We need an electronic single-channel pipette for 0.5 to 10 µL, for lab people who fill plates all day in gloves, left- or right-handed. It should draw, dispense and blow out at the press of one key, at under 5 N, and shed the tip with the same thumb at under 20 N. They must be able to trim the smallest volume by 3% or finer. A full 10 µL draw should take no more than 3 seconds, with at least 1 µL extra for blow-out. Plan on 20,000 a year.

Keep it under 265 mm long without the tip, under 35 mm wide and under 120 g. With a tip on, it has to reach the bottom of a tube 80 mm deep with a 13 mm bore. It takes standard 10 µL tips, so the cone is fixed: 3.1 mm across the end, widening 0.07 mm per mm for 8 mm. The tips are 31 mm long, with a 3.4 mm bore and a 5 mm rim. People jab them on, so allow 50 N.

It charges by USB-C or on our stand, and one charge should cover 300 full cycles. It hangs on the stand's rail, which is rounded to a 17 mm radius. Two 5 V pins, 5.6 mm apart, sit 23.5 mm below the rail's top. It gets yanked off, so allow 45 N upward there. Everything the sample's vapour reaches must come off without tools and stand ethanol and 20 minutes in a 121 °C autoclave. The rest only gets wiped.

---

**What half a microlitre asks for**

Three per cent of 0.5 µL is 0.015 µL, so the drive's smallest reliable move must displace less than that. The other loads are modest: a 50 N jab on the cone, a 45 N pull at the rail, and a thumb force of up to 20 N.

The tube sets the shape. A seated tip hangs 26 mm below the cone, so the lowest 54 mm of the body must pass a 13 mm bore. A 15 mm motor doesn't fit there. The drive goes in the handle and a long, thin piston reaches down.

**Piston, thread and motor**

A Ø2 piston would deliver 10 µL in 3.2 mm and shorten the pipette. With a 20-step motor and a 0.25 mm thread, though, each step would move 0.039 µL. A Ø1 piston sweeps 0.785 µL per mm, so a step is 0.25 / 20 × 0.785 = 0.0098 µL. The coarser M2 × 0.4 thread would give 0.0157 µL and just miss. I take M2 × 0.25 and whole steps, without microstepping.

The stroke is 17 mm: 12.7 for 10 µL, 1.1 for homing and 3.2 for blow-out. The motor's rotor is the nut. The lead screw carries an acetal slider between two walls of the frame, so it can't turn. Its top end breaks a light beam at home.

The piston spring pushes back with 2.5 N at the bottom and the seal adds up to 0.6 N. That takes about 3.1 N × 0.92 mm × (0.04 + 0.12) = 0.46 N mm on a greased thread. The motor is rated at 1.7 N mm at 400 steps a second. The spring also keeps the piston head against the slider, which takes up backlash.

**Sealing a 1 mm piston**

An O-ring running directly on the piston would stick and slip, which shows when a step is 0.0125 mm. Instead a PTFE gasket runs on the piston with a land only 0.5 mm long, bored to 0.99. An FKM O-ring sits still in the gasket's groove. Its 1 mm cord is squeezed into 0.8 mm, or 20%, which closes the outer path and holds the land on the piston. Drag is estimated at 0.4 N, and 0.6 N at most; the spring's 1.6 N at the top lifts the piston with over twice that.

**A lower end that comes apart by hand**

The ejector collar unscrews first, then the piston cover, which carries the tip cone. Piston, spring, gasket and O-ring could be loose parts, but they would be lost at the sink. A slotted retainer links them, so a pull on the piston head draws them out together.

The cover and piston head are PVDF, the retainer glass-filled PPS, the piston 316 steel and the springs 304. All of these stand ethanol and 121 °C. The handle's PC-ABS never goes in the autoclave.

**Shedding the tip**

The motor could eject too. Its thrust is about 1.7 / (0.92 × 0.16) = 11.5 N, while return spring and tip together need about 14.5 N. So the thumb does it.

A button slides 5 mm down the front and pushes a steel rod, a ring and the collar. The collar's end starts 1.6 mm above the tip's rim, so the remaining 3.4 mm push the tip. The rod is 1.5 mm strip and runs in the 2.6 mm gap between display and main board. That puts it in line with the thumb and leaves the handle's sides free for either hand.

**Controls and display**

Keys beside the display would make the user shift grip. Two coaxial knobs on top stay in reach: the outer wheel picks the mode, the inner knob sets the volume, and pressing the knob runs the pipette. One dual encoder with a 4 N push switch covers all three. The display faces forward behind a bonded window, and a bonded fascia surrounds it.

**Handle, cell and stand**

The motor sits low in the handle. The lithium cell stands above and behind it, over a shelf that shields it from the motor's heat. Side by side, the 20 mm wide cell and 15 mm motor would already fill the 35 mm, without walls.

The frame carries motor, slider and piston cover, so the drive's alignment doesn't depend on the thin shells. It is PA6 with 30% glass. Two spigots in the front shell locate it and the lower shell screws clamp it.

The top cap extends into a hook with a 17 mm inner radius. Two snap arms hold the cap at the sides and one screw ties it down near the hook. With 45 N at the hook and the cap levering on its front rim, the screw sees 45 × 52.4 / 40.7 = 58 N. Two gilt brass contacts in the rear wall meet the stand's pins.

**Making 20,000 a year**

- Moulding suits the shells, cap, fascia, window, button, knobs, port cover, frame and retainer. The shells have 1.6 mm walls and part at the handle's axis.
- The collar and piston cover need unscrewing cores for their 0.75 mm pitch threads. The cover parts at its spring flange, so no seam crosses the tip cone. Its air channel is formed by a long pin that tapers from Ø1.9 to Ø1 and is supported at its thin end.
- The slider, piston head and ejector arm are moulded onto their metal parts.
- The rod and contacts come off progressive dies. The lead screw is headed and thread-rolled, the piston ground from wire, and the gasket turned from rod with its land reamed last.
- Motor, encoder, display, light sensor, cell, O-ring and screws are bought.

**Order of assembly**

1. Bond fascia and window to the front shell.
2. Lay the ejector rod on the main board and solder the display over it. Fit the board, then screw the button to the rod.
3. Run the lead screw into the motor, fit both to the frame and lay it on the spigots.
4. Fit contacts and cell in the rear shell and close the handle with four screws.
5. Fit encoder and top board in the cap, snap and screw it on, then press on the port cover and knobs.
6. Load the piston unit into its cover, add the ejector spring, screw the cover on, then the collar. Leak-test and calibrate by weighing.

**Check against the brief**

- Length: met, 239.5 mm of 265. Width: met, about 31 mm across the cap, of 35.
- Mass: about 100 g estimated; to be weighed.
- Trim: met, 0.0098 µL is 2% of 0.5 µL, finer than 3%.
- Draw time: 12.7 mm at 5 mm/s is 2.5 s; the motor's torque at that speed is to be tested.
- Blow-out: met, up to 2.5 µL nominal and an estimated 1.6 µL at worst tolerances, where 1 µL is asked.
- Tube: met, the collar is about Ø10.4 at the tube's mouth, which is 13 mm wide.
- Tip cone: met, moulded to the given 3.1 mm and 0.07 mm per mm over 8 mm, with a 0.3 mm lead-in at its end.
- 50 N jab: the cone's bare end sees only 50 / 4.1 mm² = 12 MPa, but the piston cover is long and slender and a slanted jab also bends it; to be tested.
- Ejection: about 14.5 N for a tip pushed on with 10 N, but the tip's friction is an estimate; to be tested. In proportion, a 50 N jab takes it well past 20 N, so the collar's end must stop the tip sooner than 1.6 mm beyond its seat.
- Key: rated 4 N, under the 5 N limit, so met on the rating.
- Gloves, either hand: the controls lie on the handle's midplane; turning the knobs in gloves is to be tested.
- 45 N at the rail: to be tested, above all where the port weakens the cap.
- Stand and USB-C: the contacts sit where the pins are, 5.6 mm apart and 23.5 mm below the rail's top, and the 13 × 7 mm port in the cap lets a USB-C plug's body through; the socket on the top board isn't drawn, and charging is to be tested.
- 300 cycles: 0.4 Ah × 3.7 V is 5,300 J. At 2 W for 6.4 s a cycle that is about 410, less display and processor; to be tested.
- Cleaning: met by the materials and two hand threads for the piston cover and what it holds; sealing after repeated autoclaving is to be tested. The PP collar dips into the vapour too; that its thread keeps its fit after 121 °C isn't shown and must be proved, or its material changed.

The main weak spot is the air between seal and cone, about 64 µL. Warming it by 1 K expands it by 64 / 295 = 0.2 µL, which matters at the smallest volumes. A narrower channel would need a still thinner core pin. At 40% of 0.5 µL this stays open: the warming within a cycle has to be worked out, and the channel narrowed if it is too much. The ejector spring lies loose once the collar and cover are off, so the cover still needs a catch for it. The cell is built in and changed only in service.

design.py (build123d, millimetres) builds the pieces and their assembly, and ends with product, the parts list, where each made piece names the folder of its shop programs. Its other words: bodies: what moves as one, the first standing still; joins: how the copies of a body hold; joints: a tree, each at 0 in the pose drawn; after: joints that move first; holds_by: the pair that keeps a setting, or hand, or load; loose: taken away before the rest moves; flexible: thin and springy; stops: copies that meet at the end of a range; couples: gears, screws, belts and cables; followers: pushed along until they touch; springs: their two ends; cables: drawn only; order: each copy with the way it comes from, and how far; show: about six seconds of the product at work; stands: false if it is held, hung or bolted down; comes_out: pulls right out; prop: only held or worked on; flexes: a piece that bends as the hinge; pushed: stays until it is moved on; bends: pressed aside as the other moves; yearly: how many are made in a year; spec: the ratings, loads, sizes and flows of such a product. Part 1 of 2:

FILE: design.py
"""Electronic single-channel pipette, 0.5 to 10 µL."""

import functools
import math

from build123d import *


FRONT, REAR = -1, 1
SIDES = (-1, 1)
DRAFT = 0.7
UP = (Align.CENTER, Align.CENTER, Align.MIN)
DOWN = (Align.CENTER, Align.CENTER, Align.MAX)

# Thread-forming screws
SCREW_D, SHORT_SCREW, LONG_SCREW = 2, 5, 8
PILOT_D, CLEAR_D, BOSS_D, COUNTERBORE_D = 1.6, 2.2, 4.2, 4.2
PILOT_DEPTH, HARD_PILOT_D = 4.6, 1.7  # the wider pilot is for PC and glass-filled PA

# Handle. Its foot stands FOOT above the cone's end; heights in the handle count from that foot.
FOOT, TOP, WALL = 112, 108, 1.6
HANDLE = [  # height, half width, depth to the front, depth to the rear, fullness
    (0, 12.3, 12.3, 12.3, 0.56),
    (18, 13, 13.2, 14, 0.59),
    (36, 13.6, 14, 16, 0.61),
    (54, 14, 14.3, 17.5, 0.62),
    (72, 14.4, 14.4, 18.5, 0.62),
    (90, 14.6, 14.4, 22, 0.62),
    (TOP, 14.7, 14.4, 33, 0.62),
]
LIP_H, LIP_FROM, LIP_TO = 0.6, 2, 90
FRAME_SCREW_X, FRAME_SCREW_Z, SPIGOT_D = 8.8, 22, 3.2  # spigots on these two bosses locate the frame
HEAD_SCREW_X, HEAD_SCREW_Z = 10.2, 94
SHELL_SCREW_Y, SLEEVE_D = 2.2, 6.2  # the face under their heads, and the boss round the counterbore

# Fascia and window, both bonded to the front shell
FASCIA_GAP, FASCIA_OUT, FASCIA_TOP = 0.1, 1.7, TOP - 0.5  # the gap is the adhesive
FASCIA_EDGE = [(-9.5, FASCIA_TOP), (-7.8, 106), (-7.2, 103), (-7.5, 90), (-8.5, 73), (-10.3, 57), (-12, 44), (-13.2, 40.6), (-15, 39.7), (-17, 39.5)]  # y, z
PEG_D, PEG_Y, PEG_Z = 2, -12.9, (47, 93)
WINDOW_W, WINDOW_H, WINDOW_R, WINDOW_Z, WINDOW_T = 20.4, 36, 4, 73, 1.1
SIDE_BEVEL, END_BEVEL, WINDOW_PLAY = 35, 12, 0.1  # its tapered edge

# Thumb button
EJECT = 5  # it slides down over the fascia
BUTTON_Y, BUTTON_SLOPE, BUTTON_STRETCH = -10.5, 12, 1.3
BUTTON = [(0, 93.6), (4.6, 94.4), (7.6, 95.9), (9.7, 99), (10.7, 103), (10.9, 110)]  # radius, z
BUTTON_WALL, BUTTON_GAP, SLIDE_PLAY = 1.4, 0.25, 0.1
STEM_W, STEM_FROM, STEM_TO, STEM_SCREW_Z, CHEEK_T = 6.4, 100.2, 106, 102.3, 1.3

# Top cap, from its underside
CAP_T, CAP_HALF, CAP_EDGE_R = 2.5, 15.3, 1.5
CAP_TAIL = [(CAP_HALF, 0), (14.5, 11), (13, 22), (11.1, 33), (9, 40.5), (5.5, 44.2), (0, 45)]
HOOK_Y, HOOK_R = 30, 17
CAP_LOWER_R = 0.6  # rounds the rim's lower edge, and with it the hook's end
SNAP_W, SNAP_T, BARB, BARB_H, SNAP_PLAY = 5, 1.1, 0.8, 2, 0.2
SIDE_SNAP_X, SIDE_SNAP_L = 12.1, 7.5
CAP_SCREW_Y, CAP_PAD, CAP_FLOOR = 26.3, 0.5, 1  # the screw that ties the hook to the rear shell
PORT_Y, PORT_W, PORT_L = 17.3, 13, 7  # takes a USB-C plug's overmould, 12.35 x 6.5
COVER_Y, COVER_W, COVER_L, COVER_T, PLUG_H, TAB_W, TAB_H = 16.5, 16, 11, 1.2, 1.2, 8, 3
TETHER_X, TETHER_Y, TETHER_W, TETHER_T, ANCHOR_D = 4.6, 25.3, 3, 0.6, 1.8
RESET_Y, RESET_D = 12.2, 1.2  # under the port cover
RIM_DRAFT = 0.6  # of the rear shell's rim, which the cap's underside follows

# Encoder, wheel and knob, from the cap's underside
ENCODER_W, ENCODER_H, BUSH_D, BUSH_H, BUSH_PITCH = 12, 7.5, 9, 5, 0.75
OUTER_SHAFT_D, OUTER_FLAT, OUTER_SHAFT_TOP = 6, 2.5, 9
INNER_SHAFT_D, INNER_FLAT, INNER_SHAFT_TOP = 3.5, 1, 17.5
PIP_D, PIP_H, PIP_Z, KEEPER_D, KEEPER_T = 1.5, 0.5, -3, 4.5, 0.5  # the inner shaft's foot on the dome, and the flange that keeps it in
ENCODER_PINS = [(x, y) for y in (-7, 7) for x in (-3.75, -1.25, 1.25, 3.75)]
PRESS, BORE_PLAY, RIB_GRIP, RIB_D = 0.5, 0.1, 0.15, 0.45
DOME_D, DOME_T, DOME_RISE, DOME_PRELOAD, DOME_LEDGE = 10, 0.085, 0.3, 0.03, 0.15  # the snap dome of the encoder's push switch
DOME_Z = PIP_Z + DOME_PRELOAD - DOME_T - DOME_RISE
KEY_FORCE, KNOB_TORQUE, WHEEL_TORQUE = 4, 8, 10  # the encoder's ratings, N and N mm
WHEEL_Z, WHEEL_H, WHEEL_D, WHEEL_TOP_D, WHEEL_NOTCHES = 3, 9.6, 21.6, 18.6, 10
KNOB_Z, KNOB_H, KNOB_D, KNOB_TOP_D, KNOB_FLUTES = 11.3, 8.2, 12.4, 9.4, 8

# Boards, display and cell
BOARD_T, LEAD_D, LEAD_HOLE_D = 1, 0.6, 0.8
BOARD_Y, BOARD_W, BOARD_FROM, BOARD_TO = -7, 20, 50.5, 95  # the main board's face toward the display
BOARD_NECK_W, BOARD_NECK_Z = 15, 92
BOARD_SCREWS, BOARD_POST = [(-6, 54), (6, 54), (5.4, 91.2)], (-5.4, 91.2)
LCD_W, LCD_H, LCD_T, LCD_Z, LCD_LIFT = 15, 31, 3, 72.8, 2.6  # the ejector rod runs between display and board
LCD_PINS = [(x, LCD_Z + 14.8) for x in (-6.8, -5.3, -3.8, 3.8, 5.3, 6.8)]
FORK_Z, FORK_GAP, BUZZER_Z = 62, 5, 76.2
FORK_PINS = [(x, FORK_Z + z) for x in (-5, 5) for z in (-1.27, 1.27)]
TOP_BOARD = [(9.8, -8.4), (9.8, 14), (6, 21.8), (-6, 21.8), (-9.8, 14), (-9.8, -8.4)]
TOP_BOARD_Z = TOP - ENCODER_H - BOARD_T
TOP_SCREWS = [(-6.8, 10.5), (6.8, 10.5)]
MAIN_LINK, MOTOR_PLUG, TOP_LINK, CELL_PLUG, STAND_PLUG = (0, 84.2), (5.3, 68.1), (0, -2.7), (-4.2, 2.9), (0, 11.2)
PLUG_PITCH, PLUG_STACK, CRIMP_L, WIRE_D = 1, 6.3, 3, 0.6  # JST SH, top entry: its height with the plug in, and how far a lead goes into the plug
CELL_W, CELL_T, CELL_H, CELL_Y, CELL_Z, CELL_TILT = 20, 6, 37, 4.7, 72, 5  # 602035, 2 longer with its protection board; it leans with the rear wall
PAD_W, PAD_T, PAD_H, PAD_R, PAD_DROP = 14, 1, 27, 1.5, 3
CONTACT_X, CONTACT_Y, CONTACT_Z = 2.8, 18.9, 87
CONTACT_T, CONTACT_W, CONTACT_H, CONTACT_WALL = 0.5, 3.4, 5, 2.6
LEG_W, TAG_H, WIRE_HOLE_D, WIRE_HOLE_END = 2.4, 4.5, 1, 1.3
LEG_L = CONTACT_WALL + TAG_H + (0.75 * math.pi - 2) * CONTACT_T  # before its tag is folded

# Drive, from the end of the frame's nose
PISTON_D, STROKE, LEAD = 1, 17, 0.25  # 0.785 µL a mm, 0.0098 a full step: 12.7 for 10 µL, 1.1 for homing, the rest for blow-out
NOSE_Z, NOSE_D, NOSE_H, PITCH = 7.5, 10, 5, 0.75
SLIDER_W, SLIDER_L, SLIDER_H = 7.6, 8, 4
FRAME_DEEP, FRAME_WALL, WEB_T = 5.5, 1.6, 2
FLOOR = NOSE_H + 1.8
CEILING = FLOOR + STROKE + SLIDER_H
MOTOR_SEAT = CEILING + 2.2
MOTOR_D, MOTOR_H, MOTOR_EAR_T, MOTOR_EAR_X, MOTOR_PILOT_D, MOTOR_PILOT_H, ROTOR_D = 15, 11.5, 0.8, 9.5, 6, 1.5, 5
LEAD_SCREW_D, LEAD_SCREW_L, HEX_AF, HEX_H, NECK_D, NECK_L = 2, 29.3, 2.8, 1.4, 1.8, 1.5

# Ejector: the ring from the collar's top, the rod in the handle
RING_Z, RING_D, RING_H, RING_FLANGE_D, RING_FLANGE_T, RING_SEAT = 5, 18, 5.5, 20.7, 2, 0.5
ARM_W, ARM_H, ARM_BACK, RAIL_T = 7, 12, -6.6, 1.2
ROD_W, ROD_T, ROD_R, ROD_Y, ROD_FROM, ROD_TO = 6, 1.5, 0.45, -7.8, 9, 104.9  # ROD_Y: its rear face, which clears the motor
HEAD_Y, HEAD_W, JOGGLE_Z, JOGGLE_ANGLE = -12, 10, 94, 40  # the front face of its head, which is joggled clear of the top board

# Liquid end, from the cone's end
CONE_D, CONE_TAPER, CONE_L = 3.1, 0.07, 8  # tip cone 10
CONE_LEAD, GRIP_RIBS = 0.3, 8
COLLAR_Z, COLLAR_TOP, COLLAR_BORE = 6.5, FOOT + RING_Z, 4.2
COLLAR = [(3.2, COLLAR_Z), (4.2, 27), (5.05, 50), (5.8, 65), (7.2, 78), (8.9, 90), (10, 100), (10.25, 108)]  # radius, z
COLLAR_INSIDE = [(COLLAR_BORE / 2, COLLAR_Z), (3.05, 27), (3.85, 50), (4.55, 65), (5.9, 78), (7.6, 90), (8.45, 100), (8.6, FOOT - 1)]
COVER_SEAT, SPRING_SEAT, SEAL_Z, SEAL_BORE = FOOT + NOSE_Z, 96.5, 38, 3.7
AIR_D, AIR_TOP_D = 1, 1.9  # the channel from the cone's end to the seal
GASKET_D, GASKET_H, GASKET_FLANGE_D, GASKET_FLANGE_T, GASKET_BORE = 2.1, 5, 3.5, 0.8, 0.99
GLAND_W, GASKET_HEAD_D, GASKET_HEAD_T = 1.3, 2.9, 1
RELIEF_D, LAND_Z, LAND_H, MOUTH_D = 1.1, 1.2, 0.5, 2.2  # the short land drags by 0.4 N dry, and less when greased
ORING_BORE, ORING_CORD = 2, 1
RETAINER_Z, RETAINER_TOP, BRIDGE_Z = SEAL_Z + 2 * GASKET_FLANGE_T + GLAND_W, 85, 82.5
PISTON_Z, PISTON_L, PISTON_POINT, PISTON_GROOVE = SEAL_Z - 1.5, 75.5, (0.6, 1), (0.7, 70, 72)
SHANK_D, CATCH_D, CATCH_H, CATCH_PLAY, COIL_SEAT_D = 2.6, 3.6, 2, 0.7, 6.2  # the piston head's catch runs in the retainer
HEAD_Z, HEAD_FROM, HEAD_TO = 116.5, BRIDGE_Z - CATCH_PLAY - CATCH_H, COVER_SEAT + FLOOR + STROKE  # the spring flange, and the stem's ends
PISTON_SPRING = {"wire": 0.45, "outer": 7.3, "active_coils": 20, "free_length": 60, "fitted_length": HEAD_Z - RETAINER_TOP}  # 1.6 to 2.5 N, guided by the cover's bore
EJECTOR_SPRING = {"wire": 0.9, "outer": 15, "active_coils": 5, "free_length": 32, "fitted_length": COLLAR_TOP + RING_SEAT - SPRING_SEAT}

# Disposable tip, from its collar's top face
TIP_BORE, TIP_SOCKET_L, TIP_PRESS = 3.4, 8, 0.04  # tip 10
TIP_BAND, TIP_RELIEF = 0.6, 0.08  # the sealing band grips the cone; below it the socket is so much wider and only guides
TIP_COLLAR_D, TIP_COLLAR_H, TIP_L, TIP_WALL, TIP_END_D, ORIFICE_D = 5, 5, 31, 0.4, 0.8, 0.4
TIP_SEAT = (TIP_BORE + TIP_PRESS - CONE_D) / CONE_TAPER
CONE_Z = TIP_L - TIP_SEAT  # the cone's end over the floor, on which the tip stands


def turned(*outline):
    """An outline of (radius, z), revolved about Z."""
    with BuildPart() as part:
        with BuildSketch(Plane.XZ):
            with BuildLine():
                Polyline(*outline, close=True)
            make_face()
        revolve(axis=Axis.Z)
    return part.part


def standing(x, z, tip, root, wide, high=None, draft=DRAFT):
    """A drafted boss along Y, or a rib if it has a height; the sizes hold at its tip."""
    more = 2 * abs(root - tip) * math.tan(math.radians(draft))
    with BuildPart() as part:
        with BuildSketch(Plane((x, root, z), (1, 0, 0), (0, tip - root, 0))):
            if high:
                Rectangle(wide + more, high + more)
            else:
                Circle((wide + more) / 2)
        extrude(amount=abs(tip - root), taper=draft)
    return part.part


def pin(x, z, y0, y1, d):
    """A plain pin or hole along Y."""
    return standing(x, z, y0, y1, d, draft=0)


def pilot(x, z, mouth, bottom, d=PILOT_D):
    """A screw's cored pilot hole along Y."""
    return standing(x, z, bottom, mouth, d - 0.06)


def flatted(d, flat, z0, z1):
    """A shaft with a flat, or its bore."""
    with BuildPart() as part:
        with BuildSketch(Plane.XY.offset(z0)):
            Circle(d / 2)
            with Locations((0, flat + d / 2)):
                Rectangle(d, d, mode=Mode.SUBTRACT)
        extrude(amount=z1 - z0)
    return part.part


def ribbed_bore(d, flat, deep):
    """A knob's bore: two crush ribs press the shaft against the flat."""
    with BuildPart() as part:
        add(flatted(d + BORE_PLAY, flat, 0, deep))
        with Locations((0, 0, deep)), PolarLocations((d + RIB_D) / 2 - RIB_GRIP, 2, start_angle=-135, angular_range=180):
            Cylinder(RIB_D / 2, 0.7 * deep, align=DOWN, mode=Mode.SUBTRACT)
    return part.part


@functools.cache
def hull(side, offset=0):
    """The handle's front or rear half as a solid, grown or shrunk by offset."""
    with BuildPart() as part:
        for k, (z, half, front, rear, full) in enumerate(HANDLE):
            below = HANDLE[max(k - 1, 0)]
            flare = math.hypot(1, 1.4 * (rear - below[3]) / HANDLE[1][0])
            a, b = half + offset, rear + offset * flare if side == REAR else -front - offset
            with BuildSketch(Plane.XY.offset(z)):
                with BuildLine():
                    edge = Bezier((a, -side / 2), (a - 0.02 * abs(b), full * b), (full * a, b), (0, b))
                    mirror(about=Plane.YZ)
                    Line(edge @ 0, (-a, -side / 2))
                make_face()
        loft()
        split(bisect_by=Plane.XZ, keep=Keep.TOP if side == FRONT else Keep.BOTTOM)
    return part.part


def seam(outer, inner, deep, past=0):
    """Strips along both seams, between two depths under the handle's skin: the lip, or its rebate."""
    with BuildPart() as part:
        with BuildSketch(Plane.XZ):
            with BuildLine():
                a, b = (Spline([(half - depth, z) for z, half, *_ in HANDLE]) for depth in (outer, inner))
                Line(a @ 0, b @ 0)
                Line(a @ 1, b @ 1)
            make_face()
            with Locations((0, (LIP_FROM + LIP_TO) / 2)):
                Rectangle(40, LIP_TO - LIP_FROM + 2 * past, mode=Mode.INTERSECT)
            mirror(about=Plane.YZ)
        extrude(amount=-deep)
    return part.part


def shell_screws():
    """x and z of each screw that closes the handle, and how far its bosses stand off the seam."""
    return [(s * x, z, gap) for x, z, gap in ((FRAME_SCREW_X, FRAME_SCREW_Z, WEB_T / 2), (HEAD_SCREW_X, HEAD_SCREW_Z, 0)) for s in SIDES]


def frame_ribs(side):
    """Ribs that bear on both ends of the frame's walls; the front ones also keep the ejector arm from twisting."""
    x = (ARM_W + RAIL_T) / 2 + 0.3
    return [standing(s * x, NOSE_Z + z, side * (FRAME_DEEP + 0.1), side * 17, RAIL_T, high) for s in SIDES for z, high in ((NOSE_H, 9), (CEILING, 4))]


def snap_pads(side):
    """Thickenings beside the seam, in which the cap's side barbs catch."""
    return [standing(s * (SIDE_SNAP_X + 2.2), TOP - SIDE_SNAP_L, 0, side * 14, 4, 12) for s in SIDES]


def snap_groove():
    """The groove across both seams that takes the cap's side barbs."""
    with BuildPart() as part:
        with Locations((0, 0, TOP - SIDE_SNAP_L + SNAP_PLAY)):
            Box(2 * (SIDE_SNAP_X + BARB + 0.1), SNAP_W + 2 * SNAP_PLAY, BARB_H + 3 * SNAP_PLAY, align=DOWN)
    return part.part


def cap_boss():
    """The block on the rear wall that takes the cap's screw."""
    with BuildPart() as part:
        add(standing(0, TOP - 3, CAP_SCREW_Y - BOSS_D / 2, 34, BOSS_D, 7))
        split(bisect_by=Plane.XY.offset(TOP - CAP_PAD), keep=Keep.BOTTOM)
    return part.part


def cap_pilot():
    return Pos(0, CAP_SCREW_Y, TOP - CAP_PAD) * Rot(90, 0, 0) * pilot(0, 0, 0, -PILOT_DEPTH)


def display_opening():
    return standing(0, LCD_Z, -17, -9, LCD_W + 0.6, LCD_H + 0.6)


def stem_slot(spare):
    """The slot for the button's stem; its ends stop the ejector."""
    return standing(0, (STEM_FROM - EJECT + STEM_TO) / 2, -11, -17, STEM_W + 3 * SLIDE_PLAY + spare, STEM_TO - STEM_FROM + EJECT + spare, draft=0)


def make_front_shell():
    with BuildPart() as shell:
        add(hull(FRONT))
        with BuildPart(mode=Mode.SUBTRACT):  # the room inside
            add(hull(FRONT, -WALL))
            for x, z, gap in shell_screws():
                add([standing(x, z, -gap, -15, BOSS_D), standing(math.copysign(abs(x) + 2, x), z, -gap, -15, 4, BOSS_D - 0.6)], mode=Mode.SUBTRACT)
            add([standing(-x, z, BOARD_Y, -15, BOSS_D) for x, z in [*BOARD_SCREWS, BOARD_POST]], mode=Mode.SUBTRACT)
            add(frame_ribs(FRONT) + snap_pads(FRONT), mode=Mode.SUBTRACT)
            add(standing(0, STEM_SCREW_Z - 1.5, HEAD_Y - SLIDE_PLAY, -15, HEAD_W + 2, 12.4), mode=Mode.SUBTRACT)  # the rod's head slides on this pad
        add(seam(0.85, WALL - 0.02, LIP_H))
        add([standing(s * FRAME_SCREW_X, FRAME_SCREW_Z, WEB_T / 2 - 0.3, -WEB_T / 2, SPIGOT_D - 0.04) for s in SIDES])
        add([snap_groove(), display_opening(), stem_slot(0.08)], mode=Mode.SUBTRACT)
        add([pilot(x, z, WEB_T / 2, SHELL_SCREW_Y - LONG_SCREW - 0.6) for x, z, _ in shell_screws()], mode=Mode.SUBTRACT)
        add([pilot(-x, z, BOARD_Y, BOARD_Y - PILOT_DEPTH) for x, z in [*BOARD_SCREWS, BOARD_POST]], mode=Mode.SUBTRACT)
        add([standing(0, z, -11, -15, PEG_D + 0.15, PEG_D + long, draft=0) for z, long in zip(PEG_Z, (0.6, 0.15))], mode=Mode.SUBTRACT)
    return shell.part


def on_cell():
    """The middle of the cell's front face, in the handle."""
    return Pos(0, CELL_Y, CELL_Z) * Rot(-CELL_TILT, 0, 0)


def cell_bay():
    """Ribs that bed the cell and flank it, and the shelf that shields it from the motor."""
    with BuildPart() as bed:
        add([standing(3 * k, CELL_Z - PAD_DROP - 0.6, CELL_Y + CELL_T - 1, 22, 1, PAD_H) for k in range(-2, 3)])
        split(bisect_by=Plane(on_cell() * Pos(0, CELL_T + PAD_T) * Rot(-90, 0, 0)))
    flanks = [standing(s * (CELL_W / 2 + 2.4), CELL_Z + z, CELL_Y + z / 12, 16, 4, 1) for s in SIDES for z in (-12, 12)]
    return [*bed.solids(), *flanks, standing(0, CELL_Z - CELL_H / 2 - 1.4, CELL_Y - 2, 22, 26, 1)]


def make_rear_shell():
    with BuildPart() as shell:
        add(hull(REAR))
        add(Pos(0, 0, TOP) * Rot(-RIM_DRAFT, 0, 0) * under_cap(0), mode=Mode.INTERSECT)  # the rim follows the cap into the hook
        with BuildPart(mode=Mode.SUBTRACT):
            add(hull(REAR, -WALL))
            for x, z, gap in shell_screws():
                add([standing(x, z, gap, 26, SLEEVE_D), standing(math.copysign(abs(x) + 2.5, x), z, gap, 26, 4, SLEEVE_D - 1)], mode=Mode.SUBTRACT)
            add(frame_ribs(REAR) + snap_pads(REAR), mode=Mode.SUBTRACT)
            add(cell_bay(), mode=Mode.SUBTRACT)
            add(standing(0, CONTACT_Z - CONTACT_H / 2 + 0.3, CONTACT_Y - CONTACT_WALL, 26, 2 * CONTACT_X + CONTACT_W + 2.4, CONTACT_H + 3), mode=Mode.SUBTRACT)
            add(cap_boss(), mode=Mode.SUBTRACT)
        add([seam(0.75, WALL + 0.3, LIP_H + 0.15, 0.2), snap_groove(), cap_pilot()], mode=Mode.SUBTRACT)
        for x, z, _ in shell_screws():
            add([standing(x, z, SHELL_SCREW_Y, 26, COUNTERBORE_D), pin(x, z, 0, SHELL_SCREW_Y, CLEAR_D)], mode=Mode.SUBTRACT)
        for x in (-CONTACT_X, CONTACT_X):  # a seat and a slot for each stand contact
            add(standing(x, CONTACT_Z - (CONTACT_H - CONTACT_T) / 2, CONTACT_Y, 26, CONTACT_W + 0.3, CONTACT_H + CONTACT_T + 0.3), mode=Mode.SUBTRACT)
            add(standing(x, CONTACT_Z - CONTACT_T / 2, CONTACT_Y - 3, CONTACT_Y, LEG_W + 0.3, 3 * CONTACT_T, draft=0), mode=Mode.SUBTRACT)
    return shell.part


def fascia_outline():
    """All that lies before the fascia's rim."""
    with BuildPart() as part:
        with BuildSketch(Plane.YZ):
            with BuildLine():
                rim = Spline(FASCIA_EDGE)
                Polyline(rim @ 1, (-60, FASCIA_EDGE[-1][1]), (-60, FASCIA_TOP - 0.7), rim @ 0)
            make_face()
        extrude(amount=60, both=True)
    return part.part


def button(under=0):
    """The thumb button, an oval bowl with a sloping top; or what lies so deep under its skin."""
    with BuildPart() as part:
        with BuildSketch(Plane.XZ):
            with BuildLine():
                bowl = Spline([(max(r - under * min(r / 9, 1), 0), z + under * max(1 - r / 12, 0) ** 0.5) for r, z in BUTTON])
                Polyline(bowl @ 1, (0, (bowl @ 1).Y), bowl @ 0)
            make_face()
        revolve(axis=Axis.Z)
        thumb = Plane((0, 0, TOP + 0.3 - 1.05 * under), (1, 0, 0), Vector(0, 0, 1).rotate(Axis.X, BUTTON_SLOPE))
        split(bisect_by=thumb, keep=Keep.BOTTOM)
        fillet(part.faces().filter_by(GeomType.PLANE).edges(), 1.8 - under)
        split(bisect_by=Plane.XZ, keep=Keep.TOP)
    return Pos(0, BUTTON_Y, 0) * scale(part.part, (1, BUTTON_STRETCH, 1), about=(0, 0, 0), mode=Mode.PRIVATE)


def make_ejector_button():
    with BuildPart() as thumb:
        add(button())
        split(bisect_by=Plane.XY.offset(TOP - 0.2), keep=Keep.BOTTOM)
        with BuildPart(mode=Mode.SUBTRACT):  # hollow behind, but for its stem: a boss between two cheeks
            add([button(BUTTON_WALL), hull(FRONT, FASCIA_OUT + BUTTON_GAP)])
            add(standing(0, STEM_SCREW_Z, HEAD_Y, -26, BOSS_D - 0.2, draft=0.5), mode=Mode.SUBTRACT)
            add([standing(s * (STEM_W - CHEEK_T) / 2, (STEM_FROM + STEM_TO) / 2, BUTTON_Y, -26, CHEEK_T, STEM_TO - STEM_FROM, draft=0.5) for s in SIDES], mode=Mode.SUBTRACT)
        with Locations((0, HEAD_Y, ROD_TO)):  # the cheeks' ends rest on the rod's top edge
            Box(STEM_W + 1, 2 * ROD_T, 6, align=(Align.CENTER, Align.MIN, Align.MAX), mode=Mode.SUBTRACT)
        add(pilot(0, STEM_SCREW_Z, HEAD_Y, HEAD_Y - LONG_SCREW - 1), mode=Mode.SUBTRACT)
    return thumb.part


def window_outline(play=0):
    """The window's tapered edge, or its seat in the fascia."""
    with BuildPart() as part:
        for y in (10, 17):
            wider, longer = (y - 13) * math.tan(math.radians(SIDE_BEVEL)) + play, (y - 15.5) * math.tan(math.radians(END_BEVEL)) + play
            with BuildSketch(Plane.XZ.offset(y)):
                with Locations((0, WINDOW_Z)):
                    RectangleRounded(WINDOW_W + 2 * wider, WINDOW_H + 2 * longer, WINDOW_R + wider)
        loft(ruled=True)
    return part.part


def make_fascia():
    with BuildPart() as fascia:
        add(hull(FRONT, FASCIA_OUT))
        add(fascia_outline(), mode=Mode.INTERSECT)
        add([hull(FRONT, FASCIA_GAP), window_outline(WINDOW_PLAY), stem_slot(0.4)], mode=Mode.SUBTRACT)  # the button hides the slot
        add([standing(0, z, PEG_Y, -15, PEG_D) for z in PEG_Z])
    return fascia.part


def make_window():
    with BuildPart() as window:
        add(hull(FRONT, FASCIA_OUT))
        add(window_outline(), mode=Mode.INTERSECT)
        add(hull(FRONT, FASCIA_GAP), mode=Mode.SUBTRACT)
        with BuildPart(mode=Mode.SUBTRACT):  # thinner over the display, inside the rim that is bonded
            add(hull(FRONT, FASCIA_OUT - WINDOW_T))
            add(display_opening(), mode=Mode.INTERSECT)
    return window.part


def under_cap(lift):
    """All that lies below the cap's underside, raised by lift: flat over the handle, and curved down into the hook."""
    radius = HOOK_R + lift
    with BuildPart() as part:
        with BuildSketch(Plane.YZ):
            with BuildLine():
                flat = Line((-60, lift), (HOOK_Y, lift))
                hook = JernArc(flat @ 1, (1, 0), radius, -70)
                Polyline(hook @ 1, (80, (hook @ 1).Y), (80, -120), (-60, -120), flat @ 0)
            make_face()
        extrude(amount=60, both=True)
    return part.part


def snap_arm(length):
    """An arm that hangs from z = 0, with its barbed face on x = 0 and its barb toward +x."""
    with BuildPart() as part:
        with BuildSketch(Plane.XZ):
            Polygon((-SNAP_T - 0.2, 0.5), (-SNAP_T + 0.1, -length - BARB_H), (-0.1, -length - BARB_H), (BARB, -length - 0.4), (BARB, -length), (0, -length), (-0.1, 0.5), align=None)
        extrude(amount=SNAP_W / 2, both=True)
    return part.part


def make_top_cap():
    front, full = -HANDLE[-1][2] - FASCIA_OUT, HANDLE[-1][4]
    with BuildPart() as cap:
        with BuildSketch(Plane.XY.offset(-12)):
            with BuildLine():
                Bezier((CAP_HALF, 0), (CAP_HALF + 0.4, full * front - 1), (full * CAP_HALF + 1, front), (0, front))
                Spline(CAP_TAIL, tangents=((-0.04, 1), (-1, 0)))
                mirror(about=Plane.YZ)
            make_face()
        extrude(amount=20)
        add(under_cap(CAP_T), mode=Mode.INTERSECT)
        fillet([e for e in cap.edges() if e.center().Z > -8 and e.geom_type != GeomType.LINE], CAP_EDGE_R)
        add(under_cap(0) & Rot(-RIM_DRAFT, 0, 0) * under_cap(0), mode=Mode.SUBTRACT)
        fillet(cap.edges().sort_by(Axis.Z)[0], CAP_LOWER_R)
        Box(ENCODER_W + 1, ENCODER_W + 1, 1, align=DOWN, mode=Mode.SUBTRACT)  # a flat seat
        with PolarLocations(SIDE_SNAP_X, 2):
            add(snap_arm(SIDE_SNAP_L))
        with BuildSketch():  # ribs carry the hook's load past the port
            with Locations(*[(s * (PORT_W / 2 + 0.9), PORT_Y - 1) for s in SIDES]):
                Rectangle(1.3, 11.5)
        extrude(amount=-2.5, taper=1)
        with Locations((0, CAP_SCREW_Y)):
            Cylinder(BOSS_D / 2 + 0.9, CAP_PAD, align=DOWN)
            with Locations((0, 0, CAP_T)):
                CounterBoreHole(CLEAR_D / 2, COUNTERBORE_D / 2, CAP_T + CAP_PAD - CAP_FLOOR)
        with BuildSketch():
            with Locations(*TOP_SCREWS):
                Circle(BOSS_D / 2 + 0.1)
        extrude(amount=-ENCODER_H, taper=DRAFT)
        with BuildSketch():  # guides the pin to the reset switch
            with Locations((0, RESET_Y)):
                Circle(RESET_D / 2 + 0.95)
        extrude(amount=-4.5, taper=DRAFT)
        with BuildSketch(Plane.XY.offset(-ENCODER_H)):
            with Locations(*TOP_SCREWS):
                Circle(PILOT_D / 2 + 0.04)
            with Locations((0, RESET_Y)):
                Circle(RESET_D / 2 + 0.1)
        extrude(amount=ENCODER_H - 0.5, taper=DRAFT, mode=Mode.SUBTRACT)
        with BuildSketch():
            Circle(BUSH_D / 2 + 0.15)
            with Locations((0, RESET_Y)):
                Circle(RESET_D / 2)
            with Locations((0, PORT_Y)):
                RectangleRounded(PORT_W, PORT_L, 2)
            with Locations(*[(s * TETHER_X, TETHER_Y) for s in SIDES]):
                Circle(ANCHOR_D / 2)
        extrude(amount=3, both=True, mode=Mode.SUBTRACT)
        with BuildSketch(Plane.XY.offset(CAP_T - COVER_T)):
            add(cover_outline(0.3))
        extrude(amount=COVER_T, mode=Mode.SUBTRACT)
    return cap.part


def cover_outline(play=0):
    """The port cover with its two tethers, or its recess in the cap."""
    with BuildSketch() as outline:
        with Locations((0, COVER_Y)):
            RectangleRounded(COVER_W + play, COVER_L + play, 1.8)
        with Locations(*[(s * TETHER_X, TETHER_Y - 3) for s in SIDES]):
            SlotCenterToCenter(6, TETHER_W + play, rotation=90)
    return outline.sketch


def make_port_cover():
    under, r = COVER_T - CAP_T - 0.3, ANCHOR_D / 2
    with BuildPart() as cover:
        extrude(cover_outline(), COVER_T)
        with Locations((0, COVER_Y + COVER_L / 2, TETHER_T)):  # the tethers bend where they are thin
            Box(COVER_W, 2, COVER_T, align=(Align.CENTER, Align.MIN, Align.MIN), mode=Mode.SUBTRACT)
        with Locations(*[(s * TETHER_X, TETHER_Y) for s in SIDES]):  # barbed pegs hold them in the cap
            add(turned((0, 0), (r, 0), (r, under), (r + 0.35, under), (r - 0.3, under - 1.4), (0, under - 1.4)))
        with BuildSketch():  # a hollow plug for the port and a peg for the reset hole, both squeezed
            with Locations((0, PORT_Y)):
                RectangleRounded(PORT_W + 0.3, PORT_L + 0.3, 2.15)
                RectangleRounded(PORT_W - 2.1, PORT_L - 2.1, 0.95, mode=Mode.SUBTRACT)
            with Locations((0, RESET_Y)):
                Circle(RESET_D / 2 + 0.05)
        extrude(amount=-PLUG_H)
        with BuildSketch(Plane.XY.offset(COVER_T)):  # pull tab
            with Locations((1 - COVER_W / 2, COVER_Y)):
                RectangleRounded(1.4, TAB_W, 0.5)
        extrude(amount=TAB_H, taper=2)
    return cover.part


def make_function_wheel():
    r, top, recess = WHEEL_D / 2, WHEEL_TOP_D / 2, KNOB_D / 2 + 0.4
    floor, hub = KNOB_Z - WHEEL_Z - PRESS - 0.7, BUSH_H - WHEEL_Z + 0.4
    with BuildPart() as wheel:
        add(turned((0, hub), (4.3, hub), (4.4, floor - 1.5), (top - 1.3, floor - 1.5), (r - 1.7, 0), (r, 0), (top, WHEEL_H), (recess + 0.1, WHEEL_H), (recess, floor), (0, floor)))
        fillet(wheel.edges().group_by(Axis.Z)[-1].sort_by(SortBy.RADIUS)[-1], 1.8)
        with BuildPart(mode=Mode.PRIVATE) as notch:  # a V that runs out at the foot
            for z, deep in ((0.3, r + 0.05), (WHEEL_H + 0.2, top - 1.5)):
                with BuildSketch(Plane.XY.offset(z)):
                    Polygon((deep, 0.2), (deep, -0.2), (deep + 3, -2.4), (deep + 3, 2.4), align=None)
            loft()
        with PolarLocations(0, WHEEL_NOTCHES, start_angle=-83):
            add(notch.part, mode=Mode.SUBTRACT)
        add(ribbed_bore(OUTER_SHAFT_D, OUTER_FLAT, OUTER_SHAFT_TOP - WHEEL_Z), mode=Mode.SUBTRACT)
        Cylinder(INNER_SHAFT_D / 2 + 0.3, WHEEL_H, align=UP, mode=Mode.SUBTRACT)
    return wheel.part


def make_parameter_knob():
    r, top = KNOB_D / 2, KNOB_TOP_D / 2
    with BuildPart() as knob:
        add(turned((0, 0), (2.9, 0), (3, 3.6), (r - 2, 3.6), (r - 1.3, 0), (r, 0), (top, KNOB_H), (0, KNOB_H)))
        fillet(knob.edges().group_by(Axis.Z)[-1], 1.6)
        with PolarLocations(0, KNOB_FLUTES, start_angle=20):
            with Locations(Pos(r + 0.65, 0, 1) * Rot(0, -15, 0)):
                Cylinder(0.8, KNOB_H + 2, align=UP, mode=Mode.SUBTRACT)
        add(ribbed_bore(INNER_SHAFT_D, INNER_FLAT, INNER_SHAFT_TOP - KNOB_Z), mode=Mode.SUBTRACT)
    return knob.part


def make_frame():
    inside, ear = SLIDER_W / 2 + 0.12, MOTOR_EAR_X + 2
    wall = inside + FRAME_WALL
    with BuildPart() as frame:
        with BuildSketch(Plane.XZ):
            Polygon((0, NOSE_H), (wall, NOSE_H), (wall, CEILING), (ear - 4, CEILING), (ear - 4, MOTOR_SEAT - 5.5), (ear + 1, MOTOR_SEAT - 5.5), (ear + 1, MOTOR_SEAT + 1), (0, MOTOR_SEAT + 1), align=None)
            mirror(about=Plane.YZ)
        extrude(amount=FRAME_DEEP, both=True, taper=DRAFT)
        with BuildSketch():
            Polygon((ear, -1.5), (ear, 1.5), (wall, FRAME_DEEP + 1), (-wall, FRAME_DEEP + 1), (-ear, 1.5), (-ear, -1.5), (-wall, -FRAME_DEEP - 1), (wall, -FRAME_DEEP - 1), align=None)
        extrude(amount=MOTOR_SEAT, mode=Mode.INTERSECT)
        with BuildSketch(Plane.XZ):  # the web that the shells clamp
            Polygon((wall, NOSE_H + 0.5), (ear - 1, NOSE_H + 4), (ear - 0.3, FRAME_SCREW_Z - NOSE_Z), (ear - 0.3, CEILING + 1), (wall - 1, CEILING + 1), (wall - 1, NOSE_H + 0.5), align=None)
            mirror(about=Plane.YZ)
            with Locations((0, FRAME_SCREW_Z - NOSE_Z)):  # a hole and an open slot for the shell's spigots
                with Locations((FRAME_SCREW_X, 0)):
                    Circle(SPIGOT_D / 2 + 0.03, mode=Mode.SUBTRACT)
                with Locations((-FRAME_SCREW_X - 1.8, 0)):
                    SlotCenterToCenter(4, SPIGOT_D + 0.06, mode=Mode.SUBTRACT)
        extrude(amount=WEB_T / 2, both=True)
        add(standing(0, (CEILING + MOTOR_SEAT) / 2, ROD_Y + SLIDE_PLAY, 0.1 - FRAME_DEEP, ROD_W, 1.6))  # backs the ejector rod
        Cylinder(NOSE_D / 2, NOSE_H + 0.5, align=UP)  # M10 x 0.75
        chamfer(frame.edges().group_by(Axis.Z)[0], 0.5)
        add([standing(0, (FLOOR + CEILING) / 2, 0, s * (FRAME_DEEP + 1), 2 * inside, CEILING - FLOOR) for s in SIDES], mode=Mode.SUBTRACT)  # the slider's guide and stops
        add(frame_bores(), mode=Mode.SUBTRACT)
    return frame.part


def frame_bores():
    """The piston stem's guide; the motor's open seat and its two pilot holes."""
    with BuildPart() as seat:
        with BuildSketch(Plane.XY.offset(CEILING)):
            with Locations((0, 4)):
                SlotCenterToCenter(8, MOTOR_PILOT_D + 0.1, rotation=90)
        extrude(amount=MOTOR_SEAT - CEILING)
        with Locations(*[(s * MOTOR_EAR_X, 0, MOTOR_SEAT) for s in SIDES]):
            Cylinder(HARD_PILOT_D / 2, PILOT_DEPTH + 0.2, align=DOWN)
    return [turned((0, 0), (3.1, 0), (3, NOSE_H - 1), (2, NOSE_H), (2, FLOOR + 0.2), (0, FLOOR + 0.2)), seat.part]


def make_lead_screw():  # M2 x 0.25
    with BuildPart() as screw:
        with BuildSketch():
            RegularPolygon(HEX_AF / 2, 6, major_radius=False)
        extrude(amount=-HEX_H)
        Cylinder(NECK_D / 2, NECK_L, align=UP)
        with Locations((0, 0, NECK_L)):
            Cylinder(LEAD_SCREW_D / 2, LEAD_SCREW_L - NECK_L, align=UP)
    return screw.part


def make_slider():
    with BuildPart() as slider:
        with BuildSketch(Plane.XY.offset(-HEX_H / 2)):
            RectangleRounded(SLIDER_W, SLIDER_L, 0.6)
        extrude(amount=SLIDER_H / 2, both=True)
        add(make_lead_screw(), mode=Mode.SUBTRACT)
    return slider.part


def ring_bore():
    """The room for the ejector spring, and the guide on the piston cover."""
    return turned((0, -RING_H), (7.8, -RING_H), (7.7, RING_SEAT), (6.45, RING_SEAT), (6.45, RING_FLANGE_T), (0, RING_FLANGE_T))


def rod_outline(top):
    """The ejector rod's outline, up to that height: a notched foot, a shank and a head."""
    half = [(2.3, ROD_FROM), (2.3, ROD_FROM + 2.5), (1.3, ROD_FROM + 2.5), (1.3, ROD_FROM + 5), (2.3, ROD_FROM + 5), (2.3, RING_Z + ARM_H + 1), (ROD_W / 2, RING_Z + ARM_H + 4)]
    half += [(ROD_W / 2, top - 5), (HEAD_W / 2, top - 5), (HEAD_W / 2, top)]
    return half + [(-x, z) for x, z in reversed(half)]


def joggle():
    """The straight length between the rod's two bends, whose inside radius is its thickness."""
    angle = math.radians(JOGGLE_ANGLE)
    return (ROD_Y - ROD_T - HEAD_Y - 3 * ROD_T * (1 - math.cos(angle))) / math.sin(angle)


def make_ejector_rod():
    with BuildPart() as rod:
        with BuildSketch(Plane.YZ):
            with BuildLine():
                shank = Line((ROD_Y - ROD_T / 2, ROD_FROM), (ROD_Y - ROD_T / 2, JOGGLE_Z))
                out = JernArc(shank @ 1, shank % 1, 1.5 * ROD_T, JOGGLE_ANGLE)
                slant = PolarLine(out @ 1, joggle(), direction=out % 1)
                back = JernArc(slant @ 1, slant % 1, 1.5 * ROD_T, -JOGGLE_ANGLE)
                Line(back @ 1, (HEAD_Y + ROD_T / 2, ROD_TO + 1))
            trace(line_width=ROD_T)
        extrude(amount=HEAD_W, both=True)
        with BuildSketch(Plane.XZ) as face:
            Polygon(*rod_outline(ROD_TO), align=None)
            fillet(face.vertices().filter_by_position(Axis.Y, ROD_FROM + 1, ROD_TO - 1), ROD_R)
            with Locations((0, STEM_SCREW_Z)):
                Circle(CLEAR_D / 2, mode=Mode.SUBTRACT)
        extrude(amount=-2 * HEAD_Y, mode=Mode.INTERSECT)
    return rod.part


def make_ejector_arm():
    r = RING_FLANGE_D / 2
    with BuildPart() as arm:
        Cylinder(r, ARM_H, align=UP)
        with Locations((0, ARM_BACK, 0)):
            Box(ARM_W, r, ARM_H, align=(Align.CENTER, Align.MAX, Align.MIN), mode=Mode.INTERSECT)
        add(turned((0, -RING_H), (RING_D / 2 - 0.4, -RING_H), (RING_D / 2, 0.4 - RING_H), (RING_D / 2, 0), (r, 0), (r, RING_FLANGE_T), (0, RING_FLANGE_T)))  # M18 x 0.75
        add([ring_bore(), Pos(0, 0, -RING_Z) * make_ejector_rod()], mode=Mode.SUBTRACT)
    return arm.part


def make_ejector_collar():
    thread = COLLAR_INSIDE[-1][1]
    with BuildPart() as collar:
        with BuildSketch(Plane.XZ):
            with BuildLine():
                outside = Spline(COLLAR, tangents=((0.05, 1), (0.01, 1)))
                inside = Spline(COLLAR_INSIDE, tangents=((0.05, 1), (0.012, 1)))
                Polyline(outside @ 1, (COLLAR[-1][0] + 0.09, COLLAR_TOP), (RING_D / 2, COLLAR_TOP), (RING_D / 2, thread), inside @ 1)  # M18 x 0.75
                Line(outside @ 0, inside @ 0)
            make_face()
        revolve(axis=Axis.Z)
    return collar.part


def make_piston_cover():
    top = COVER_SEAT + NOSE_H - 0.5
    cone = [(CONE_D / 2 - CONE_LEAD, 0), ((CONE_D + CONE_TAPER * CONE_LEAD) / 2, CONE_LEAD), ((CONE_D + CONE_TAPER * CONE_L) / 2, CONE_L)]
    shaft = [(2, 12), (3.15, 39), (3.5, 51), (4.25, 66), (5.3, 80), (6.2, 93), (7.6, SPRING_SEAT - 1.5), (7.6, SPRING_SEAT), (6.4, SPRING_SEAT), (6.15, top)]
    socket = [(NOSE_D / 2, top), (NOSE_D / 2, COVER_SEAT), (4.2, COVER_SEAT), (3.85, 82), (3.15, 66), (2.55, 51), (2.35, SEAL_Z + 3.2)]  # M10 x 0.75
    air = [(SEAL_BORE / 2, SEAL_Z + 2.1), (SEAL_BORE / 2, SEAL_Z), (AIR_TOP_D / 2, SEAL_Z), (AIR_D / 2, 0)]
    with BuildPart() as cover:
        add(turned(*cone, *shaft, *socket, *air))
        with BuildPart(mode=Mode.PRIVATE) as rib:  # for the fingers that unscrew it
            for x, z, r in ((4.7, 79, 0.4), (6.4, SPRING_SEAT - 1, 1.1)):
                with BuildSketch(Plane((x, 0, z))):
                    Circle(r)
            loft()
        with PolarLocations(0, GRIP_RIBS):
            add(rib.part)
    return cover.part


def make_seal_gasket():
    """A rod seal whose land is reamed 0.01 tight on the piston; the O-ring, squeezed 20% in its groove, keeps it so. The retainer holds it by its head."""
    bore, relief, step = GASKET_BORE / 2, RELIEF_D / 2, 0.3 * (RELIEF_D - GASKET_BORE)
    with BuildPart() as gasket:
        Cylinder(GASKET_D / 2, GASKET_H, align=UP)
        with Locations((0, 0, 0), (0, 0, GASKET_FLANGE_T + GLAND_W)):
            Cylinder(GASKET_FLANGE_D / 2, GASKET_FLANGE_T, align=UP)
        with Locations((0, 0, GASKET_H)):
            Cylinder(GASKET_HEAD_D / 2, GASKET_HEAD_T, align=DOWN)
        land = [(relief, LAND_Z - step), (bore, LAND_Z), (bore, LAND_Z + LAND_H), (relief, LAND_Z + LAND_H + step)]
        add(turned((0, 0), (relief, 0), *land, (relief, GASKET_H + relief - MOUTH_D / 2), (MOUTH_D / 2, GASKET_H), (0, GASKET_H)), mode=Mode.SUBTRACT)
    return gasket.part


def retainer_room():
    """The retainer's channel, open to one side: for the gasket's neck and head, the bare piston, the catch's travel and the shank."""
    head, floor = SEAL_Z + GASKET_H, HEAD_FROM - STROKE - CATCH_PLAY
    steps = [(GASKET_D + 0.15, RETAINER_Z - 1), (GASKET_HEAD_D + 0.15, head - GASKET_HEAD_T - 0.1), (PISTON_D + 0.6, head + 0.2), (CATCH_D + 0.3, floor), (SHANK_D + 0.2, BRIDGE_Z), (0, RETAINER_TOP + 2)]
    half = [(d / 2, z) for (d, low), (_, high) in zip(steps, steps[1:]) for z in (low, high)]
    with BuildPart() as room:
        with BuildSketch(Plane.XZ):
            Polygon(*half, *[(-r, z) for r, z in reversed(half)], align=None)
        extrude(amount=-4.5, taper=-DRAFT)
        add(turned((0, half[0][1]), *half, (0, half[-1][1])))
    return room.part


def make_seal_retainer():
    """Holds gasket, piston and spring together, so that the piston head draws them out of the cover as one, and seats them when it is pressed right down."""
    seat = COIL_SEAT_D / 2
    with BuildPart() as retainer:
        add(turned((0, RETAINER_Z), (1.95, RETAINER_Z), (2.25, RETAINER_Z + 0.7), (2.42, 51), (3, 66), (3.7, 82), (3.7, RETAINER_TOP), (seat, RETAINER_TOP), (seat - 0.2, RETAINER_TOP + 1), (0, RETAINER_TOP + 1.1)))
        add(retainer_room(), mode=Mode.SUBTRACT)
    return retainer.part


def make_piston():
    r, (point, taper), (groove, low, high) = PISTON_D / 2, PISTON_POINT, PISTON_GROOVE
    return turned((0, 0), (point / 2, 0), (r, taper), (r, low), (groove / 2, low), (groove / 2, high), (r, high), (r, PISTON_L), (0, PISTON_L))

def make_piston_head():
    low, high, shank, seat = HEAD_FROM - HEAD_Z, HEAD_TO - HEAD_Z, SHANK_D / 2, COIL_SEAT_D / 2
    catch = [(0, low), (CATCH_D / 2, low), (CATCH_D / 2, low + CATCH_H), (shank, low + CATCH_H)]
    flange = [(shank, -1), (seat - 0.2, -0.9), (seat, 0), (3.8, 0), (3.8, 1.2), (1.85, 1.3)]
    with BuildPart() as head:
        add(turned(*catch, *flange, (1.55, high), (0, high)))
        chamfer(head.edges().group_by(Axis.Z)[-1], 0.5)
        with Locations((0, 0, PISTON_Z - HEAD_Z)):
            add(make_piston(), mode=Mode.SUBTRACT)
    return head.part


def spring(wire, outer, fitted_length, **_):
    with BuildPart() as coil:
        Cylinder(outer / 2, fitted_length, align=UP)
        Hole(outer / 2 - wire)
    return coil.part


def make_piston_spring():
    return spring(**PISTON_SPRING)


def make_ejector_spring():
    return spring(**EJECTOR_SPRING)


def make_stand_contact(folded=True):
    """The pad hangs down with its back on y = 0; the leg goes through the wall, and its tag is folded up behind it."""
    t, wall = CONTACT_T, -CONTACT_WALL
    leg = [(wall, 0), (wall, TAG_H), (wall - t, TAG_H), (wall - t, -t)] if folded else [(-LEG_L, 0), (-LEG_L, -t)]
    bends = [((t, 0), 2 * t), ((0, -t), t)] + ([((wall - t, -t), 2 * t), ((wall, 0), t)] if folded else [])
    with BuildPart() as contact:
        with BuildSketch(Plane.YZ) as side:
            Polygon(*leg, (0, -t), (0, -CONTACT_H), (t, -CONTACT_H), (t, 0), align=None)
            for corner, radius in bends:
                fillet(side.vertices().sort_by_distance(corner)[0], radius)
        extrude(amount=CONTACT_W / 2, both=True)
        with Locations(*[(s * (LEG_W / 2 + 1), 0, -2) for s in SIDES]):  # the leg is narrower than the pad
            Box(2, 3 * LEG_L, 2 * TAG_H, align=UP, mode=Mode.SUBTRACT)
        with Locations(Pos(0, wall, TAG_H - WIRE_HOLE_END) * Rot(90, 0, 0) if folded else Pos(0, WIRE_HOLE_END - LEG_L)):
            Cylinder(WIRE_HOLE_D / 2, 4 * t, mode=Mode.SUBTRACT)
    return contact.part


def make_cell_pad():  # foam tape
    with BuildPart() as pad:
        with BuildSketch():
            RectangleRounded(PAD_W, PAD_H, PAD_R)
        extrude(amount=PAD_T)
    return pad.part


def main_outline():
    """The main board as seen from its parts' side: x is the handle's -x, y its z."""
    half = [(BOARD_W / 2, BOARD_FROM), (BOARD_W / 2, BOARD_NECK_Z - 1.7), (BOARD_NECK_W / 2, BOARD_NECK_Z + 0.5), (BOARD_NECK_W / 2, BOARD_TO)]
    return half + [(-x, y) for x, y in reversed(half)]


def board(outline, screws, leads):
    with BuildPart() as part:
        with BuildSketch():
            Polygon(*outline, align=None)
            with Locations(*screws):
                Circle(CLEAR_D / 2, mode=Mode.SUBTRACT)
            with Locations(*leads):
                Circle(LEAD_HOLE_D / 2, mode=Mode.SUBTRACT)
        extrude(amount=BOARD_T)
    return part.part


def make_main_board():
    return board(main_outline(), BOARD_SCREWS, LCD_PINS + FORK_PINS)


def make_top_board():
    return board(TOP_BOARD, TOP_SCREWS, ENCODER_PINS)




def make_display():
    """In the main board's coordinates: glass and backlight stand off its underside on two rails."""
    with BuildPart() as display:
        with Locations((0, LCD_Z, -LCD_LIFT)):
            Box(LCD_W, LCD_H, LCD_T, align=DOWN)
        with Locations(*[(s * (LCD_W / 2 - 0.5), LCD_Z - 1) for s in SIDES]):
            Box(1, LCD_H - 2, LCD_LIFT, align=DOWN)
        with Locations(*[(x, y, -LCD_LIFT) for x, y in LCD_PINS]):
            Cylinder(LEAD_D / 2, LCD_LIFT + BOARD_T + 0.8, align=UP)
    return display.part


def make_fork_sensor():
    """In the main board's coordinates: its beam crosses the lead screw's path."""
    with BuildPart() as fork:
        with Locations((0, FORK_Z, BOARD_T)):
            Box(13, 6, 8, align=UP)
            with Locations((0, 0, 2.5)):
                Box(FORK_GAP, 6, 8, align=UP, mode=Mode.SUBTRACT)
        with Locations(*[(x, y, BOARD_T) for x, y in FORK_PINS]):
            Cylinder(LEAD_D / 2, BOARD_T + 0.8, align=DOWN)
    return fork.part


def make_encoder():
    with BuildPart() as body:
        Box(ENCODER_W, ENCODER_W, ENCODER_H, align=DOWN)
        Cylinder(BUSH_D / 2, BUSH_H, align=UP)
        with Locations((0, 0, 2 - ENCODER_H)):
            Box(9, 15, 1)
        with Locations(*[(x, y, 2 - ENCODER_H) for x, y in ENCODER_PINS]):
            Cylinder(LEAD_D / 2, BOARD_T + 3, align=DOWN)
        Cylinder(OUTER_SHAFT_D / 2 + 0.03, BUSH_H, align=UP, mode=Mode.SUBTRACT)
        Cylinder(INNER_SHAFT_D / 2 + 0.03, -DOME_Z, align=DOWN, mode=Mode.SUBTRACT)
        with Locations((0, 0, DOME_Z)):  # the dome's chamber: its ledge is one contact, its floor the other and the stop
            Cylinder(DOME_D / 2 + 0.05, PIP_Z + PIP_H + KEEPER_T - DOME_Z, align=UP, mode=Mode.SUBTRACT)
            Cylinder(DOME_D / 2 - DOME_LEDGE, PRESS + DOME_PRELOAD - DOME_RISE, align=DOWN, mode=Mode.SUBTRACT)
    return body.part


def make_dome():
    """A spherical cap of spring strip, drawn free: it stands on its rim, and snaps through until its crown meets the floor."""
    r = DOME_D / 2
    with BuildPart() as dome:
        with BuildSketch(Plane.XZ):
            with BuildLine():
                under, over = (TangentArc((0, DOME_RISE + z), (r, z), tangent=(1, 0)) for z in (0, DOME_T))
                Line(under @ 0, over @ 0)
                Line(under @ 1, over @ 1)
            make_face()
        revolve(axis=Axis.Z)
    return dome.part


def make_outer_shaft():
    with BuildPart() as shaft:
        Cylinder(OUTER_SHAFT_D / 2, BUSH_H + 0.2, align=UP)
        add(flatted(OUTER_SHAFT_D, OUTER_FLAT, BUSH_H, OUTER_SHAFT_TOP))
        Hole(INNER_SHAFT_D / 2 + 0.03)
    return shaft.part


def make_inner_shaft():
    with BuildPart() as shaft:
        with Locations((0, 0, PIP_Z + PIP_H)):
            Cylinder(INNER_SHAFT_D / 2, KNOB_Z + 2, align=UP)
            Cylinder(KEEPER_D / 2, KEEPER_T, align=UP)
            Cylinder(PIP_D / 2, PIP_H, align=DOWN)
        add(flatted(INNER_SHAFT_D, INNER_FLAT, 0, INNER_SHAFT_TOP))
    return shaft.part


def make_encoder_nut():
    with BuildPart() as nut:
        with BuildSketch():
            RegularPolygon(11 / 2, 6, major_radius=False)
            Circle(BUSH_D / 2, mode=Mode.SUBTRACT)
        extrude(amount=2)
    return nut.part


def make_motor():
    with BuildPart() as motor:
        with BuildSketch():
            SlotCenterToCenter(2 * MOTOR_EAR_X, 4)
            with Locations(*[(s * MOTOR_EAR_X, 0) for s in SIDES]):
                Circle(CLEAR_D / 2, mode=Mode.SUBTRACT)
        extrude(amount=MOTOR_EAR_T)
        Cylinder(MOTOR_D / 2, MOTOR_H, align=UP)
        Cylinder(MOTOR_PILOT_D / 2, MOTOR_PILOT_H, align=DOWN)
        with Locations((0, MOTOR_D / 2, MOTOR_H / 2)):  # terminals
            Box(7, 4, 4)
        Hole(ROTOR_D / 2 + 0.05)
    return motor.part


def make_rotor():
    return turned((LEAD_SCREW_D / 2, -MOTOR_PILOT_H), (ROTOR_D / 2, -MOTOR_PILOT_H), (ROTOR_D / 2, MOTOR_H), (LEAD_SCREW_D / 2 + 0.3, MOTOR_H), (LEAD_SCREW_D / 2 + 0.3, 6), (LEAD_SCREW_D / 2, 6))


def make_cell():
    with BuildPart() as cell:
        Box(CELL_W, CELL_T, CELL_H, align=(Align.CENTER, Align.MIN, Align.CENTER))
        fillet(cell.edges().filter_by(Axis.Z), 1)
    return cell.part


def make_o_ring():
    with BuildPart() as ring:
        Torus((ORING_BORE + ORING_CORD) / 2, ORING_CORD / 2)
    return ring.part


def make_tip():
    """Its sealing band is drawn before the cone stretches it."""
    neck, shoulder, foot = ((TIP_BORE + TIP_RELIEF - CONE_TAPER * deep) / 2 for deep in (TIP_BAND, TIP_COLLAR_H, TIP_SOCKET_L))
    outside = [(TIP_COLLAR_D / 2, 0), (TIP_COLLAR_D / 2, -TIP_COLLAR_H), (shoulder + TIP_WALL, -TIP_COLLAR_H), (foot + TIP_WALL, -TIP_SOCKET_L), (TIP_END_D / 2, -TIP_L)]
    inside = [(ORIFICE_D / 2, -TIP_L), (foot, -TIP_SOCKET_L), (neck, -TIP_BAND - 0.1), (neck - TIP_RELIEF / 2, -TIP_BAND), (TIP_BORE / 2, 0)]
    return turned(*outside, *inside)


def make_screw(length):
    return turned((0, -length), (0.2, -length), (SCREW_D / 2, 1.6 - length), (SCREW_D / 2, 0), (1.9, 0), (1.9, 0.96), (1.3, 1.66), (0, 1.66))


if __name__ == "__main__":
    cone = Pos(0, 0, CONE_Z)
    handle = cone * Pos(0, 0, FOOT)
    head = handle * Pos(0, 0, TOP)
    drive = handle * Pos(0, 0, NOSE_Z)
    on_board = handle * Plane((0, BOARD_Y, 0), (-1, 0, 0), (0, 1, 0)).location
    from_rear = Rot(-90, 0, 0)
    carriage = drive * Pos(0, 0, CEILING - (SLIDER_H - HEX_H) / 2)
    short, long, contact = make_screw(SHORT_SCREW), make_screw(LONG_SCREW), make_stand_contact()
